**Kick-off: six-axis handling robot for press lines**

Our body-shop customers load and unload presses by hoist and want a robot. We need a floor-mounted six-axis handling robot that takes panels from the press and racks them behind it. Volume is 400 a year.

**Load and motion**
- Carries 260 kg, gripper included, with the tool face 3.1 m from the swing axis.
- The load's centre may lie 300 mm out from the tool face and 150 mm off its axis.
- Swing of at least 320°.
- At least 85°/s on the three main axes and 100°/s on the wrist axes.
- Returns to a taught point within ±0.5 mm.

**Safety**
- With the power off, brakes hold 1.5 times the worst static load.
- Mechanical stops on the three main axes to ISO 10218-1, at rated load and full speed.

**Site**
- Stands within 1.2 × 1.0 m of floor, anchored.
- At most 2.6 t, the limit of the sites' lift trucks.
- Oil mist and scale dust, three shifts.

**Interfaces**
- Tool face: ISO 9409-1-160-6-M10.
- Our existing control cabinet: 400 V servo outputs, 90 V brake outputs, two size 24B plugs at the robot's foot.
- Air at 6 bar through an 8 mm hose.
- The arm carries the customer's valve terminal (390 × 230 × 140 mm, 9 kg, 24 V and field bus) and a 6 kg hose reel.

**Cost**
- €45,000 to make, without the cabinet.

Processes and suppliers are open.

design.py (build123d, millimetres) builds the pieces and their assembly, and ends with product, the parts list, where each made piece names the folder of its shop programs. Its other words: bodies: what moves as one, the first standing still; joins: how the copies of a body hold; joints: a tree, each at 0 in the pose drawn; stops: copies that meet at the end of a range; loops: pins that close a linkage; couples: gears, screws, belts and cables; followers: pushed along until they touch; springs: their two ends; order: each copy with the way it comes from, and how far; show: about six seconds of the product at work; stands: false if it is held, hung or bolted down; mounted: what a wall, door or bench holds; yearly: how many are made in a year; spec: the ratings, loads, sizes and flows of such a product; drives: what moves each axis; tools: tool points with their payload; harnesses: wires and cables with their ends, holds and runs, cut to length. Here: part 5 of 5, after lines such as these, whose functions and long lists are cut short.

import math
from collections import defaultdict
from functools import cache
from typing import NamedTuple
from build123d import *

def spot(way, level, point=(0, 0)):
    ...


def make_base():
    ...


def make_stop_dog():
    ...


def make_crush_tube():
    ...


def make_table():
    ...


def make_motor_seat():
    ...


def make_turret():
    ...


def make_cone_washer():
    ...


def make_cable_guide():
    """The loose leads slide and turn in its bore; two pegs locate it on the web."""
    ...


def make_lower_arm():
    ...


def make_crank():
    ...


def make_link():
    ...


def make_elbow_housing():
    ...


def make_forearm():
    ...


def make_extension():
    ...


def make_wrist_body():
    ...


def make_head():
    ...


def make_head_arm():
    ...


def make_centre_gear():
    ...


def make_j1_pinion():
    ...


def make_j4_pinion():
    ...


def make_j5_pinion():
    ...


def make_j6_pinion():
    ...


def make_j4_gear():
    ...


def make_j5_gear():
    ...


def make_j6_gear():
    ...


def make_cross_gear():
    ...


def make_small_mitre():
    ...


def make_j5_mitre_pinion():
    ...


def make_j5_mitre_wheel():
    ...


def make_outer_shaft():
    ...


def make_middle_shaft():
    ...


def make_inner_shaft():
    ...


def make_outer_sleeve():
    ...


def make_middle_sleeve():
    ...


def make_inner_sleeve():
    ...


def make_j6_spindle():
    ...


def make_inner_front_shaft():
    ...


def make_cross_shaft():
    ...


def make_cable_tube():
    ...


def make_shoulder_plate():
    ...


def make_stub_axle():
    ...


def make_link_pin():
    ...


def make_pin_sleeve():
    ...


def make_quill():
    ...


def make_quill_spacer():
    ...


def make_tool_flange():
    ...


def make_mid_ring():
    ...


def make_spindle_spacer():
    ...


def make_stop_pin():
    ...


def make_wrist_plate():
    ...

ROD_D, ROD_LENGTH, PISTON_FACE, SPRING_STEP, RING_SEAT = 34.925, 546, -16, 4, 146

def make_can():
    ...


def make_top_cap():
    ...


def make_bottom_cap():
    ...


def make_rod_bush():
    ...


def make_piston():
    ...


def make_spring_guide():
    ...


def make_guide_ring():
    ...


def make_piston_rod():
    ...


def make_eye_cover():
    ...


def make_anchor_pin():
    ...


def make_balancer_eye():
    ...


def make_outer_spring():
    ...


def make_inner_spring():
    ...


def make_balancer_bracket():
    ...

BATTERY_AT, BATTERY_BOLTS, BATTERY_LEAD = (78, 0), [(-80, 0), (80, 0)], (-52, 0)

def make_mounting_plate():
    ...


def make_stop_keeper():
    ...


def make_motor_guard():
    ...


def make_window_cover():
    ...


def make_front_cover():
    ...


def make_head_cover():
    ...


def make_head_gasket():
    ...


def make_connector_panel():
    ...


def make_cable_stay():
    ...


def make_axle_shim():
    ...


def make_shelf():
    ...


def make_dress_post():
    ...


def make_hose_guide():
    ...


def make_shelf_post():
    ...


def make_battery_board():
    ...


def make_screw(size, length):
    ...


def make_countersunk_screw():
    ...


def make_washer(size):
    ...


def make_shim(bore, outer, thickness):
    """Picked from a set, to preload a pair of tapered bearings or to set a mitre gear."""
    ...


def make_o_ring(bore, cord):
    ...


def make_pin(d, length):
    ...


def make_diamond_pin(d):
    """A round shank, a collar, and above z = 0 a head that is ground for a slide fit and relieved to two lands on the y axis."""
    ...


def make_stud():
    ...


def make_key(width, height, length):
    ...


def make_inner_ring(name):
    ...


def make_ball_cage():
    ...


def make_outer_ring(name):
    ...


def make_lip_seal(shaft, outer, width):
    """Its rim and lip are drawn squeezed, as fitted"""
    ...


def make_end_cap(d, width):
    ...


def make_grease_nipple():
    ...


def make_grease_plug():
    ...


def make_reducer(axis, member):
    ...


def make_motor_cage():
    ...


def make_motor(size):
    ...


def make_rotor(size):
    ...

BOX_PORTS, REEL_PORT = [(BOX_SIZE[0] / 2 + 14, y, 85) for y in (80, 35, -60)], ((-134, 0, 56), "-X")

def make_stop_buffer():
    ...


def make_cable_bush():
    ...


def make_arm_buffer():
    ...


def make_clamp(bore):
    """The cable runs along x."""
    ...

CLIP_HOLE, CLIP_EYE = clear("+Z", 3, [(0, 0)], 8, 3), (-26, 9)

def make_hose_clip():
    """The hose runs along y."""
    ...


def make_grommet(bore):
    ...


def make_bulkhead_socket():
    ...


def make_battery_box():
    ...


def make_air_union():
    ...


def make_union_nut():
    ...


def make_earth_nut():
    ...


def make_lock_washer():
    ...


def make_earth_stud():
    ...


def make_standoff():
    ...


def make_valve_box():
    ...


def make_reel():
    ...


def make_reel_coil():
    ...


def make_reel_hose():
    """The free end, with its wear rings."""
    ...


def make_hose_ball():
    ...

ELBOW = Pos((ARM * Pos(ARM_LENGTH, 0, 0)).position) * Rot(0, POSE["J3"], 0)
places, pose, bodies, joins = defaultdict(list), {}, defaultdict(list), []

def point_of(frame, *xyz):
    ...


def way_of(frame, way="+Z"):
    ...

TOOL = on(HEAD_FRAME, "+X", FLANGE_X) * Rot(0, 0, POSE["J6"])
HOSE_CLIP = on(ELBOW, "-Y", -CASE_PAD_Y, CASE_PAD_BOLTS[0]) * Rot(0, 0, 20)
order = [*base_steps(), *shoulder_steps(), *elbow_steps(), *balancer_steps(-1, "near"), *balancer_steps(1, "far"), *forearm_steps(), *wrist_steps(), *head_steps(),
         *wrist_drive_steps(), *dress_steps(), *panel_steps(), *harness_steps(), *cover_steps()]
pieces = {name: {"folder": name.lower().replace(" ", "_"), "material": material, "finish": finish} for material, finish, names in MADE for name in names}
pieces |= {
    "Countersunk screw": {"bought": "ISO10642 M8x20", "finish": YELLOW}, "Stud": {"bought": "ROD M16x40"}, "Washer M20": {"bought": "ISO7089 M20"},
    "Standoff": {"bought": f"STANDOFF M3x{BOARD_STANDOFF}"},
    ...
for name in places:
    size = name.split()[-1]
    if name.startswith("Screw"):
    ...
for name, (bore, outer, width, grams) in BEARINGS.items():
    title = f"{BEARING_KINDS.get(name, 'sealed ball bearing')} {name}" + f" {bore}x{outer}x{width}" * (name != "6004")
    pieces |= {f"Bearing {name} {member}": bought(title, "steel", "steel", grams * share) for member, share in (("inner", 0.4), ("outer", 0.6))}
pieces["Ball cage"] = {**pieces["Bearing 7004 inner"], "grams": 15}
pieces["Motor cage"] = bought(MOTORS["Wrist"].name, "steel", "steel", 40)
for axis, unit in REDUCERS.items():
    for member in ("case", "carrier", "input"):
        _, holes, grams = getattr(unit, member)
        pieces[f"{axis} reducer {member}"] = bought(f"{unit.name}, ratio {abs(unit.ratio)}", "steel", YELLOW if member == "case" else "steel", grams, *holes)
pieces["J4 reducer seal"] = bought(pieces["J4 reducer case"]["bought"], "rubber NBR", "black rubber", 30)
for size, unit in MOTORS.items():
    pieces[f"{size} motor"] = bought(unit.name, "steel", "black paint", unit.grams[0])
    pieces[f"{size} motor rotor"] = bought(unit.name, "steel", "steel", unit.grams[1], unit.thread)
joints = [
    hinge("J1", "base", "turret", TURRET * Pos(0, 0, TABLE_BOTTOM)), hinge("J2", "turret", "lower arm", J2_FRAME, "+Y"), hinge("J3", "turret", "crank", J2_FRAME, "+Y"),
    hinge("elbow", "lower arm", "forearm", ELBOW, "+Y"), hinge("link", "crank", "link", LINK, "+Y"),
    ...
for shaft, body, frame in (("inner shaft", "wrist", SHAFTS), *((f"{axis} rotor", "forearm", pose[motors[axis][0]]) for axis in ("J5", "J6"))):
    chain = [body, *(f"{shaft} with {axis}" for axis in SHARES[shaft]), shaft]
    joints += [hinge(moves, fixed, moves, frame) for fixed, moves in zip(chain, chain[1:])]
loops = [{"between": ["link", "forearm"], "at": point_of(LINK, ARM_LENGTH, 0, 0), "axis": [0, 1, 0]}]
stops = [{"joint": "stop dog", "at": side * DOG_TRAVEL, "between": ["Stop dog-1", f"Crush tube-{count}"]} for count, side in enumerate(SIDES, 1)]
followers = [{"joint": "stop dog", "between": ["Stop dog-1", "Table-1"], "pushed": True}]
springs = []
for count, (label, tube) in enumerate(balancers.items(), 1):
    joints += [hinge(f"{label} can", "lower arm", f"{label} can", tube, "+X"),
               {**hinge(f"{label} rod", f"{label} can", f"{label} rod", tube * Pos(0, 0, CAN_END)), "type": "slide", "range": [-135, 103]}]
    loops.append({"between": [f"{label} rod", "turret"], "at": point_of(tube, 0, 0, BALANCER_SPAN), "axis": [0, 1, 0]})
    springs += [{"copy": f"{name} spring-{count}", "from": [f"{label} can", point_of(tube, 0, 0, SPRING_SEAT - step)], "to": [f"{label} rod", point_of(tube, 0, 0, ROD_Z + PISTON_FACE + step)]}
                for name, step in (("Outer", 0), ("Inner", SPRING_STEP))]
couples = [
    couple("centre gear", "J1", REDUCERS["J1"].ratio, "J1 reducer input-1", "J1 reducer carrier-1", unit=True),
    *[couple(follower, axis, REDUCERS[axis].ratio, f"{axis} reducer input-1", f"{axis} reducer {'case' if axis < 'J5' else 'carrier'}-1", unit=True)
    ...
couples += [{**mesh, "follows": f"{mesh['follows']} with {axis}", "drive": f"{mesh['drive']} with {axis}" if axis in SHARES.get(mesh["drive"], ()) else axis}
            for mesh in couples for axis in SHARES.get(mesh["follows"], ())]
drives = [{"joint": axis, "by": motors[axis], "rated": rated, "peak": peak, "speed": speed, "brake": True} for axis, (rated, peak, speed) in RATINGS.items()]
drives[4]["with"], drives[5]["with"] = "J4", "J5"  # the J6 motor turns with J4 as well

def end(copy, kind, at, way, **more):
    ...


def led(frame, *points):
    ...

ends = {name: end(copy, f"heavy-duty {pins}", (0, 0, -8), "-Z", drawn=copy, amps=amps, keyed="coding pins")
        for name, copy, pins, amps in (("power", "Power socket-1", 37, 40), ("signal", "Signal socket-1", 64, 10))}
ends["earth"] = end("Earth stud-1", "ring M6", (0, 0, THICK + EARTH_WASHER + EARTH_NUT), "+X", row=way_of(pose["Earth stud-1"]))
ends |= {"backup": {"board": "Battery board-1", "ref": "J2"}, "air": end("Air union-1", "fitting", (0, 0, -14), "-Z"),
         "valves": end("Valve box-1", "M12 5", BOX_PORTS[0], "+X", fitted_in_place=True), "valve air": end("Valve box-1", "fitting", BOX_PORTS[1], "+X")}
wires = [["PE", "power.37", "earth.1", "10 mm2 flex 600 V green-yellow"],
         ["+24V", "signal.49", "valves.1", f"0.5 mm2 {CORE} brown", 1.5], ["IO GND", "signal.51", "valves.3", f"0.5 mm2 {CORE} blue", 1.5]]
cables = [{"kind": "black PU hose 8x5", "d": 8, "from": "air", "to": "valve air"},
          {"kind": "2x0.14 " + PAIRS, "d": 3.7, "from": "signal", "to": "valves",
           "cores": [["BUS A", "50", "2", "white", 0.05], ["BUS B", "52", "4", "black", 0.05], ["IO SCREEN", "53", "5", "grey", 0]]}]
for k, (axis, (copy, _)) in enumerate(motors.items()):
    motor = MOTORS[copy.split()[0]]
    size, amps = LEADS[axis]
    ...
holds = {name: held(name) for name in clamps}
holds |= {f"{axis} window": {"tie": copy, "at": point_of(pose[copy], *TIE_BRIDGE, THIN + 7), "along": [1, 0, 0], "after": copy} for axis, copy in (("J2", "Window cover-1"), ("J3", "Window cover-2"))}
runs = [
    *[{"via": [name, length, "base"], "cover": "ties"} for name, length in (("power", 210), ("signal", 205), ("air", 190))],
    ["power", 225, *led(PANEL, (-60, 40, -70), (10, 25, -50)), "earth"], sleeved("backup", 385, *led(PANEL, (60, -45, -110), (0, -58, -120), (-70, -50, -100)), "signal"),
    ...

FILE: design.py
harnesses = [
    {"name": "Arm", "after": "Valve box-1", "ends": ends, "holds": holds, "runs": runs, "wires": wires, "cables": cables},
    {"name": "Battery", "after": "Battery box-1",
     "ends": {"cells": end("Battery box-1", "lead", (*BATTERY_LEAD, 0), "-Z", pitch=3), "board": {"board": "Battery board-1", "ref": "J1"}}, "runs": [["cells", 85, "board"]],
     "wires": [["BAT", "cells.1", "board.1", "AWG22 red", 0.01], ["GND", "cells.2", "board.2", "AWG22 black", 0.01]]},
    {"name": "Reel air", "ends": {"valve": end("Valve box-1", "fitting", BOX_PORTS[2], "+X"), "reel": end("Reel-1", "fitting", *REEL_PORT)},
     "holds": {"clip": {"by": "Hose clip-1", "at": point_of(HOSE_CLIP, *spot("Y", 0, CLIP_EYE)), "along": way_of(HOSE_CLIP, "-Y")}},
     "runs": [["valve", 470, *led(ELBOW, (205, -95, 600), (150, -160, 520), (30, -172, 470)), "clip", 760, *led(ELBOW, (50, -174, 345), (175, -160, 380), (450, -110, 440)), "reel"]],
     "cables": [{"kind": "black PU hose 12x8", "d": 12, "from": "valve", "to": "reel"}]},
]

if __name__ == "__main__":
    assembly = Compound(children=[
        *[at * make_mounting_plate() for at in places["Mounting plate"]],  # Mounting plate
        *[at * make_base() for at in places["Base"]],  # Base
        *[at * make_stop_dog() for at in places["Stop dog"]],  # Stop dog
        *[at * make_stop_keeper() for at in places["Stop keeper"]],  # Stop keeper
        *[at * make_crush_tube() for at in places["Crush tube"]],  # Crush tube
        *[at * make_cable_tube() for at in places["Cable tube"]],  # Cable tube
        *[at * make_centre_gear() for at in places["Centre gear"]],  # Centre gear
        *[at * make_table() for at in places["Table"]],  # Table
        *[at * make_motor_seat() for at in places["Motor seat"]],  # Motor seat
        *[at * make_turret() for at in places["Turret"]],  # Turret
        *[at * make_cone_washer() for at in places["Cone washer"]],  # Cone washer
        *[at * make_cable_guide() for at in places["Cable guide"]],  # Cable guide
        *[at * make_stop_pin() for at in places["Stop pin"]],  # Stop pin
        *[at * make_j1_pinion() for at in places["J1 pinion"]],  # J1 pinion
        *[at * make_lower_arm() for at in places["Lower arm"]],  # Lower arm
        *[at * make_shoulder_plate() for at in places["Shoulder plate"]],  # Shoulder plate
        *[at * make_crank() for at in places["Crank"]],  # Crank
        *[at * make_elbow_housing() for at in places["Elbow housing"]],  # Elbow housing
        *[at * make_link() for at in places["Link"]],  # Link
        *[at * make_stub_axle() for at in places["Stub axle"]],  # Stub axle
        *[at * make_axle_shim() for at in places["Axle shim"]],  # Axle shim
        *[at * make_link_pin() for at in places["Link pin"]],  # Link pin
        *[at * make_pin_sleeve() for at in places["Pin sleeve"]],  # Pin sleeve
        *[at * make_balancer_bracket() for at in places["Balancer bracket"]],  # Balancer bracket
        *[at * make_anchor_pin() for at in places["Anchor pin"]],  # Anchor pin
        *[at * make_can() for at in places["Can"]],  # Can
        *[at * make_bottom_cap() for at in places["Bottom cap"]],  # Bottom cap
        *[at * make_balancer_eye() for at in places["Balancer eye"]],  # Balancer eye
        *[at * make_piston() for at in places["Piston"]],  # Piston
        *[at * make_rod_bush() for at in places["Rod bush"]],  # Rod bush
        *[at * make_spring_guide() for at in places["Spring guide"]],  # Spring guide
        *[at * make_outer_spring() for at in places["Outer spring"]],  # Outer spring
        *[at * make_inner_spring() for at in places["Inner spring"]],  # Inner spring
        *[at * make_guide_ring() for at in places["Guide ring"]],  # Guide ring
        *[at * make_piston_rod() for at in places["Piston rod"]],  # Piston rod
        *[at * make_top_cap() for at in places["Top cap"]],  # Top cap
        *[at * make_eye_cover() for at in places["Eye cover"]],  # Eye cover
        *[at * make_outer_shaft() for at in places["Outer shaft"]],  # Outer shaft
        *[at * make_outer_sleeve() for at in places["Outer sleeve"]],  # Outer sleeve
        *[at * make_j4_gear() for at in places["J4 gear"]],  # J4 gear
        *[at * make_middle_shaft() for at in places["Middle shaft"]],  # Middle shaft
        *[at * make_middle_sleeve() for at in places["Middle sleeve"]],  # Middle sleeve
        *[at * make_j5_gear() for at in places["J5 gear"]],  # J5 gear
        *[at * make_inner_shaft() for at in places["Inner shaft"]],  # Inner shaft
        *[at * make_inner_sleeve() for at in places["Inner sleeve"]],  # Inner sleeve
        *[at * make_inner_front_shaft() for at in places["Inner front shaft"]],  # Inner front shaft
        *[at * make_spindle_spacer() for at in places["Spindle spacer"]],  # Spindle spacer
        *[at * make_j6_spindle() for at in places["J6 spindle"]],  # J6 spindle
        *[at * make_j6_gear() for at in places["J6 gear"]],  # J6 gear
        *[at * make_wrist_plate() for at in places["Wrist plate"]],  # Wrist plate
        *[at * make_j4_pinion() for at in places["J4 pinion"]],  # J4 pinion
        *[at * make_j5_pinion() for at in places["J5 pinion"]],  # J5 pinion
        *[at * make_j6_pinion() for at in places["J6 pinion"]],  # J6 pinion
        *[at * make_forearm() for at in places["Forearm"]],  # Forearm
        *[at * make_mid_ring() for at in places["Mid ring"]],  # Mid ring
        *[at * make_extension() for at in places["Extension"]],  # Extension
        *[at * make_j5_mitre_pinion() for at in places["J5 mitre pinion"]],  # J5 mitre pinion
        *[at * make_wrist_body() for at in places["Wrist body"]],  # Wrist body
        *[at * make_j5_mitre_wheel() for at in places["J5 mitre wheel"]],  # J5 mitre wheel
        *[at * make_small_mitre() for at in places["Small mitre"]],  # Small mitre
        *[at * make_head_arm() for at in places["Head arm"]],  # Head arm
        *[at * make_head() for at in places["Head"]],  # Head
        *[at * make_quill() for at in places["Quill"]],  # Quill
        *[at * make_cross_shaft() for at in places["Cross shaft"]],  # Cross shaft
        *[at * make_quill_spacer() for at in places["Quill spacer"]],  # Quill spacer
        *[at * make_cross_gear() for at in places["Cross gear"]],  # Cross gear
        *[at * make_head_gasket() for at in places["Head gasket"]],  # Head gasket
        *[at * make_head_cover() for at in places["Head cover"]],  # Head cover
        *[at * make_tool_flange() for at in places["Tool flange"]],  # Tool flange
        *[at * make_front_cover() for at in places["Front cover"]],  # Front cover
        *[at * make_window_cover() for at in places["Window cover"]],  # Window cover
        *[at * make_motor_guard() for at in places["Motor guard"]],  # Motor guard
        *[at * make_shelf_post() for at in places["Shelf post"]],  # Shelf post
        *[at * make_shelf() for at in places["Shelf"]],  # Shelf
        *[at * make_dress_post() for at in places["Dress post"]],  # Dress post
        *[at * make_hose_guide() for at in places["Hose guide"]],  # Hose guide
        *[at * make_connector_panel() for at in places["Connector panel"]],  # Connector panel
        *[at * make_cable_stay() for at in places["Cable stay"]],  # Cable stay
        *[at * make_battery_board() for at in places["Battery board"]],  # Battery board
        *[at * make_air_union() for at in places["Air union"]],  # Air union
        *[at * make_arm_buffer() for at in places["Arm buffer"]],  # Arm buffer
        *[at * make_ball_cage() for at in places["Ball cage"]],  # Ball cage
        *[at * make_battery_box() for at in places["Battery box"]],  # Battery box
        *[at * make_inner_ring("22207") for at in places["Bearing 22207 inner"]],  # Bearing 22207 inner
        *[at * make_outer_ring("22207") for at in places["Bearing 22207 outer"]],  # Bearing 22207 outer
        *[at * make_inner_ring("3010") for at in places["Bearing 3010 inner"]],  # Bearing 3010 inner
        *[at * make_outer_ring("3010") for at in places["Bearing 3010 outer"]],  # Bearing 3010 outer
        *[at * make_inner_ring("32010") for at in places["Bearing 32010 inner"]],  # Bearing 32010 inner
        *[at * make_outer_ring("32010") for at in places["Bearing 32010 outer"]],  # Bearing 32010 outer
        *[at * make_inner_ring("32013") for at in places["Bearing 32013 inner"]],  # Bearing 32013 inner
        *[at * make_outer_ring("32013") for at in places["Bearing 32013 outer"]],  # Bearing 32013 outer
        *[at * make_inner_ring("3914") for at in places["Bearing 3914 inner"]],  # Bearing 3914 inner
        *[at * make_outer_ring("3914") for at in places["Bearing 3914 outer"]],  # Bearing 3914 outer
        *[at * make_inner_ring("6004") for at in places["Bearing 6004 inner"]],  # Bearing 6004 inner
        *[at * make_outer_ring("6004") for at in places["Bearing 6004 outer"]],  # Bearing 6004 outer
        *[at * make_inner_ring("6824") for at in places["Bearing 6824 inner"]],  # Bearing 6824 inner
        *[at * make_outer_ring("6824") for at in places["Bearing 6824 outer"]],  # Bearing 6824 outer
        *[at * make_inner_ring("6904") for at in places["Bearing 6904 inner"]],  # Bearing 6904 inner
        *[at * make_outer_ring("6904") for at in places["Bearing 6904 outer"]],  # Bearing 6904 outer
        *[at * make_inner_ring("6914") for at in places["Bearing 6914 inner"]],  # Bearing 6914 inner
        *[at * make_outer_ring("6914") for at in places["Bearing 6914 outer"]],  # Bearing 6914 outer
        *[at * make_inner_ring("7004") for at in places["Bearing 7004 inner"]],  # Bearing 7004 inner
        *[at * make_outer_ring("7004") for at in places["Bearing 7004 outer"]],  # Bearing 7004 outer
        *[at * make_inner_ring("NNF5014") for at in places["Bearing NNF5014 inner"]],  # Bearing NNF5014 inner
        *[at * make_outer_ring("NNF5014") for at in places["Bearing NNF5014 outer"]],  # Bearing NNF5014 outer
        *[at * make_cable_bush() for at in places["Cable bush"]],  # Cable bush
        *[at * make_clamp(17) for at in places["Cable clamp 17"]],  # Cable clamp 17
        *[at * make_clamp(19) for at in places["Cable clamp 19"]],  # Cable clamp 19
        *[at * make_clamp(27) for at in places["Cable clamp 27"]],  # Cable clamp 27
        *[at * make_clamp(28) for at in places["Cable clamp 28"]],  # Cable clamp 28
        *[at * make_clamp(38) for at in places["Cable clamp 38"]],  # Cable clamp 38
        *[at * make_clamp(40) for at in places["Cable clamp 40"]],  # Cable clamp 40
        *[at * make_countersunk_screw() for at in places["Countersunk screw"]],  # Countersunk screw
        *[at * make_diamond_pin(10) for at in places["Diamond pin 10x24"]],  # Diamond pin 10x24
        *[at * make_diamond_pin(12) for at in places["Diamond pin 12x30"]],  # Diamond pin 12x30
        *[at * make_diamond_pin(16) for at in places["Diamond pin 16x32"]],  # Diamond pin 16x32
        *[at * make_pin(10, 24) for at in places["Dowel 10x24"]],  # Dowel 10x24
        *[at * make_pin(12, 30) for at in places["Dowel 12x30"]],  # Dowel 12x30
        *[at * make_pin(16, 40) for at in places["Dowel 16x40"]],  # Dowel 16x40
        *[at * make_earth_nut() for at in places["Earth nut"]],  # Earth nut
        *[at * make_earth_stud() for at in places["Earth stud"]],  # Earth stud
        *[at * make_end_cap(85, 10) for at in places["End cap 85x10"]],  # End cap 85x10
        *[at * make_end_cap(90, 10) for at in places["End cap 90x10"]],  # End cap 90x10
        *[at * make_grease_nipple() for at in places["Grease nipple"]],  # Grease nipple
        *[at * make_grease_plug() for at in places["Grease plug"]],  # Grease plug
        *[at * make_grommet(15) for at in places["Grommet 15"]],  # Grommet 15
        *[at * make_hose_clip() for at in places["Hose clip"]],  # Hose clip
        *[at * make_hose_ball() for at in places["Hose ball"]],  # Hose ball
        *[at * make_reducer("J1", "carrier") for at in places["J1 reducer carrier"]],  # J1 reducer carrier
        *[at * make_reducer("J1", "case") for at in places["J1 reducer case"]],  # J1 reducer case
        *[at * make_reducer("J1", "input") for at in places["J1 reducer input"]],  # J1 reducer input
        *[at * make_reducer("J2", "carrier") for at in places["J2 reducer carrier"]],  # J2 reducer carrier
        *[at * make_reducer("J2", "case") for at in places["J2 reducer case"]],  # J2 reducer case
        *[at * make_reducer("J2", "input") for at in places["J2 reducer input"]],  # J2 reducer input
        *[at * make_reducer("J3", "carrier") for at in places["J3 reducer carrier"]],  # J3 reducer carrier
        *[at * make_reducer("J3", "case") for at in places["J3 reducer case"]],  # J3 reducer case
        *[at * make_reducer("J3", "input") for at in places["J3 reducer input"]],  # J3 reducer input
        *[at * make_reducer("J4", "carrier") for at in places["J4 reducer carrier"]],  # J4 reducer carrier
        *[at * make_reducer("J4", "case") for at in places["J4 reducer case"]],  # J4 reducer case
        *[at * make_reducer("J4", "input") for at in places["J4 reducer input"]],  # J4 reducer input
        *[at * make_lip_seal(65, 80, 8) for at in places["J4 reducer seal"]],  # J4 reducer seal
        *[at * make_reducer("J5", "carrier") for at in places["J5 reducer carrier"]],  # J5 reducer carrier
        *[at * make_reducer("J5", "case") for at in places["J5 reducer case"]],  # J5 reducer case
        *[at * make_reducer("J5", "input") for at in places["J5 reducer input"]],  # J5 reducer input
        *[at * make_reducer("J6", "carrier") for at in places["J6 reducer carrier"]],  # J6 reducer carrier
        *[at * make_reducer("J6", "case") for at in places["J6 reducer case"]],  # J6 reducer case
        *[at * make_reducer("J6", "input") for at in places["J6 reducer input"]],  # J6 reducer input
        *[at * make_key(6, 6, 16) for at in places["Key 6x6x16"]],  # Key 6x6x16
        *[at * make_key(8, 7, 20) for at in places["Key 8x7x20"]],  # Key 8x7x20
        *[at * make_lip_seal(100, 120, 12) for at in places["Lip seal 100x120x12"]],  # Lip seal 100x120x12
        *[at * make_lip_seal(25, 33, 6) for at in places["Lip seal 25x33x6"]],  # Lip seal 25x33x6
        *[at * make_lip_seal(45, 62, 7) for at in places["Lip seal 45x62x7"]],  # Lip seal 45x62x7
        *[at * make_lip_seal(60, 80, 7) for at in places["Lip seal 60x80x7"]],  # Lip seal 60x80x7
        *[at * make_lip_seal(65, 80, 8) for at in places["Lip seal 65x80x8"]],  # Lip seal 65x80x8
        *[at * make_lip_seal(70, 100, 8) for at in places["Lip seal 70x100x8"]],  # Lip seal 70x100x8
        *[at * make_lip_seal(80, 100, 10) for at in places["Lip seal 80x100x10"]],  # Lip seal 80x100x10
        *[at * make_lock_washer() for at in places["Lock washer"]],  # Lock washer
        *[at * make_motor("Main") for at in places["Main motor"]],  # Main motor
        *[at * make_rotor("Main") for at in places["Main motor rotor"]],  # Main motor rotor
        *[at * make_motor_cage() for at in places["Motor cage"]],  # Motor cage
        *[at * make_o_ring(110, 2) for at in places["O-ring 110x2"]],  # O-ring 110x2
        *[at * make_o_ring(114, 2) for at in places["O-ring 114x2"]],  # O-ring 114x2
        *[at * make_o_ring(154, 2) for at in places["O-ring 154x2"]],  # O-ring 154x2
        *[at * make_o_ring(200, 2) for at in places["O-ring 200x2"]],  # O-ring 200x2
        *[at * make_o_ring(340, 2) for at in places["O-ring 340x2"]],  # O-ring 340x2
        *[at * make_o_ring(382, 2) for at in places["O-ring 382x2"]],  # O-ring 382x2
        *[at * make_o_ring(440, 2) for at in places["O-ring 440x2"]],  # O-ring 440x2
        *[at * make_o_ring(70, 2) for at in places["O-ring 70x2"]],  # O-ring 70x2
        *[at * make_bulkhead_socket() for at in places["Power socket"]],  # Power socket
        *[at * make_reel() for at in places["Reel"]],  # Reel
        *[at * make_reel_coil() for at in places["Reel coil"]],  # Reel coil
        *[at * make_reel_hose() for at in places["Reel hose"]],  # Reel hose
        *[at * make_lip_seal(ROD_D, 45, 7) for at in places["Rod wiper"]],  # Rod wiper
        *[at * make_shim(20, 28, 0.5) for at in places["Shim 20x28x0.5"]],  # Shim 20x28x0.5
        *[at * make_shim(25, 35, 0.5) for at in places["Shim 25x35x0.5"]],  # Shim 25x35x0.5
        *[at * make_shim(40, 50, 2) for at in places["Shim 40x50x2"]],  # Shim 40x50x2
        *[at * make_shim(50, 62, 0.5) for at in places["Shim 50x62x0.5"]],  # Shim 50x62x0.5
        *[at * make_bulkhead_socket() for at in places["Signal socket"]],  # Signal socket
        *[at * make_standoff() for at in places["Standoff"]],  # Standoff
        *[at * make_stop_buffer() for at in places["Stop buffer"]],  # Stop buffer
        *[at * make_stud() for at in places["Stud"]],  # Stud
        *[at * make_motor("Swing") for at in places["Swing motor"]],  # Swing motor
        *[at * make_rotor("Swing") for at in places["Swing motor rotor"]],  # Swing motor rotor
        *[at * make_union_nut() for at in places["Union nut"]],  # Union nut
        *[at * make_valve_box() for at in places["Valve box"]],  # Valve box
        *[at * make_washer(12) for at in places["Washer M12"]],  # Washer M12
        *[at * make_washer(20) for at in places["Washer M20"]],  # Washer M20
        *[at * make_washer(8) for at in places["Washer M8"]],  # Washer M8
        *[at * make_motor("Wrist") for at in places["Wrist motor"]],  # Wrist motor
        *[at * make_rotor("Wrist") for at in places["Wrist motor rotor"]],  # Wrist motor rotor
        *[at * make_screw(3, 6) for at in places["Screw M3x6"]],  # Screw M3x6
        *[at * make_screw(4, 10) for at in places["Screw M4x10"]],  # Screw M4x10
        *[at * make_screw(5, 25) for at in places["Screw M5x25"]],  # Screw M5x25
        *[at * make_screw(6, 12) for at in places["Screw M6x12"]],  # Screw M6x12
        *[at * make_screw(6, 16) for at in places["Screw M6x16"]],  # Screw M6x16
        *[at * make_screw(6, 50) for at in places["Screw M6x50"]],  # Screw M6x50
        *[at * make_screw(6, 55) for at in places["Screw M6x55"]],  # Screw M6x55
        *[at * make_screw(6, 60) for at in places["Screw M6x60"]],  # Screw M6x60
        *[at * make_screw(8, 12) for at in places["Screw M8x12"]],  # Screw M8x12
        *[at * make_screw(8, 20) for at in places["Screw M8x20"]],  # Screw M8x20
        *[at * make_screw(8, 25) for at in places["Screw M8x25"]],  # Screw M8x25
        *[at * make_screw(8, 30) for at in places["Screw M8x30"]],  # Screw M8x30
        *[at * make_screw(8, 35) for at in places["Screw M8x35"]],  # Screw M8x35
        *[at * make_screw(8, 45) for at in places["Screw M8x45"]],  # Screw M8x45
        *[at * make_screw(8, 60) for at in places["Screw M8x60"]],  # Screw M8x60
        *[at * make_screw(10, 20) for at in places["Screw M10x20"]],  # Screw M10x20
        *[at * make_screw(10, 25) for at in places["Screw M10x25"]],  # Screw M10x25
        *[at * make_screw(10, 30) for at in places["Screw M10x30"]],  # Screw M10x30
        *[at * make_screw(10, 35) for at in places["Screw M10x35"]],  # Screw M10x35
        *[at * make_screw(10, 40) for at in places["Screw M10x40"]],  # Screw M10x40
        *[at * make_screw(10, 120) for at in places["Screw M10x120"]],  # Screw M10x120
        *[at * make_screw(12, 20) for at in places["Screw M12x20"]],  # Screw M12x20
        *[at * make_screw(12, 25) for at in places["Screw M12x25"]],  # Screw M12x25
        *[at * make_screw(12, 35) for at in places["Screw M12x35"]],  # Screw M12x35
        *[at * make_screw(12, 40) for at in places["Screw M12x40"]],  # Screw M12x40
        *[at * make_screw(12, 45) for at in places["Screw M12x45"]],  # Screw M12x45
        *[at * make_screw(12, 50) for at in places["Screw M12x50"]],  # Screw M12x50
        *[at * make_screw(12, 120) for at in places["Screw M12x120"]],  # Screw M12x120
        *[at * make_screw(16, 35) for at in places["Screw M16x35"]],  # Screw M16x35
        *[at * make_screw(16, 45) for at in places["Screw M16x45"]],  # Screw M16x45
        *[at * make_screw(16, 55) for at in places["Screw M16x55"]],  # Screw M16x55
        *[at * make_screw(16, 60) for at in places["Screw M16x60"]],  # Screw M16x60
        *[at * make_screw(16, 100) for at in places["Screw M16x100"]],  # Screw M16x100
        *[at * make_screw(16, 140) for at in places["Screw M16x140"]],  # Screw M16x140
        *[at * make_screw(20, 60) for at in places["Screw M20x60"]],  # Screw M20x60
        *[at * make_screw(20, 70) for at in places["Screw M20x70"]],  # Screw M20x70
    ])

product = {
    "name": "Six-axis handling robot with a parallel link, 260 kg",
    "yearly": 400,
    "pieces": pieces, "bodies": bodies, "joins": joins, "joints": joints, "stops": stops, "followers": followers, "loops": loops, "couples": couples, "springs": springs, "drives": drives,
    "harnesses": harnesses, "order": order,
    "tools": [{"on": "Tool flange-1", "at": point_of(TOOL, 0, 0, 0), "payload_kg": 260}],
    "stands": False, "mounted": ["Mounting plate-1"],  # it works behind a fence, and has no guard over its links
    "show": [{"move": {"J1": 0, "J2": -58, "J3": -22, "J4": 0, "J5": 0, "J6": 0}, "seconds": 1.2},
             {"move": {"J1": -185, "J2": -70, "J3": -30, "J4": -98, "J5": 20, "J6": 180}, "seconds": 2.5},
             {"move": {"J1": -185, "J2": -22, "J3": 8, "J4": -98, "J5": 0, "J6": 90}, "seconds": 1},
             {"move": {"J1": -80, "J2": -78, "J3": -25, "J4": 30, "J5": -70, "J6": 0}, "seconds": 1.4},
             {"move": {"J1": 0, "J2": 0, "J3": 0, "J4": 0, "J5": 0, "J6": 0}, "seconds": 1.4}],
    "spec": {"grams": 2040000,
             "volts": 400, "mates": [["Tool flange-1", "PCD 160"]],
             "flows": [{"of": "air", "bar": 6, "in": point_of(pose["Air union-1"], 0, 0, 18), "out": point_of(pose["Air union-1"], 0, 0, -12), "bore": 4}]},  # hoses lead it on
}
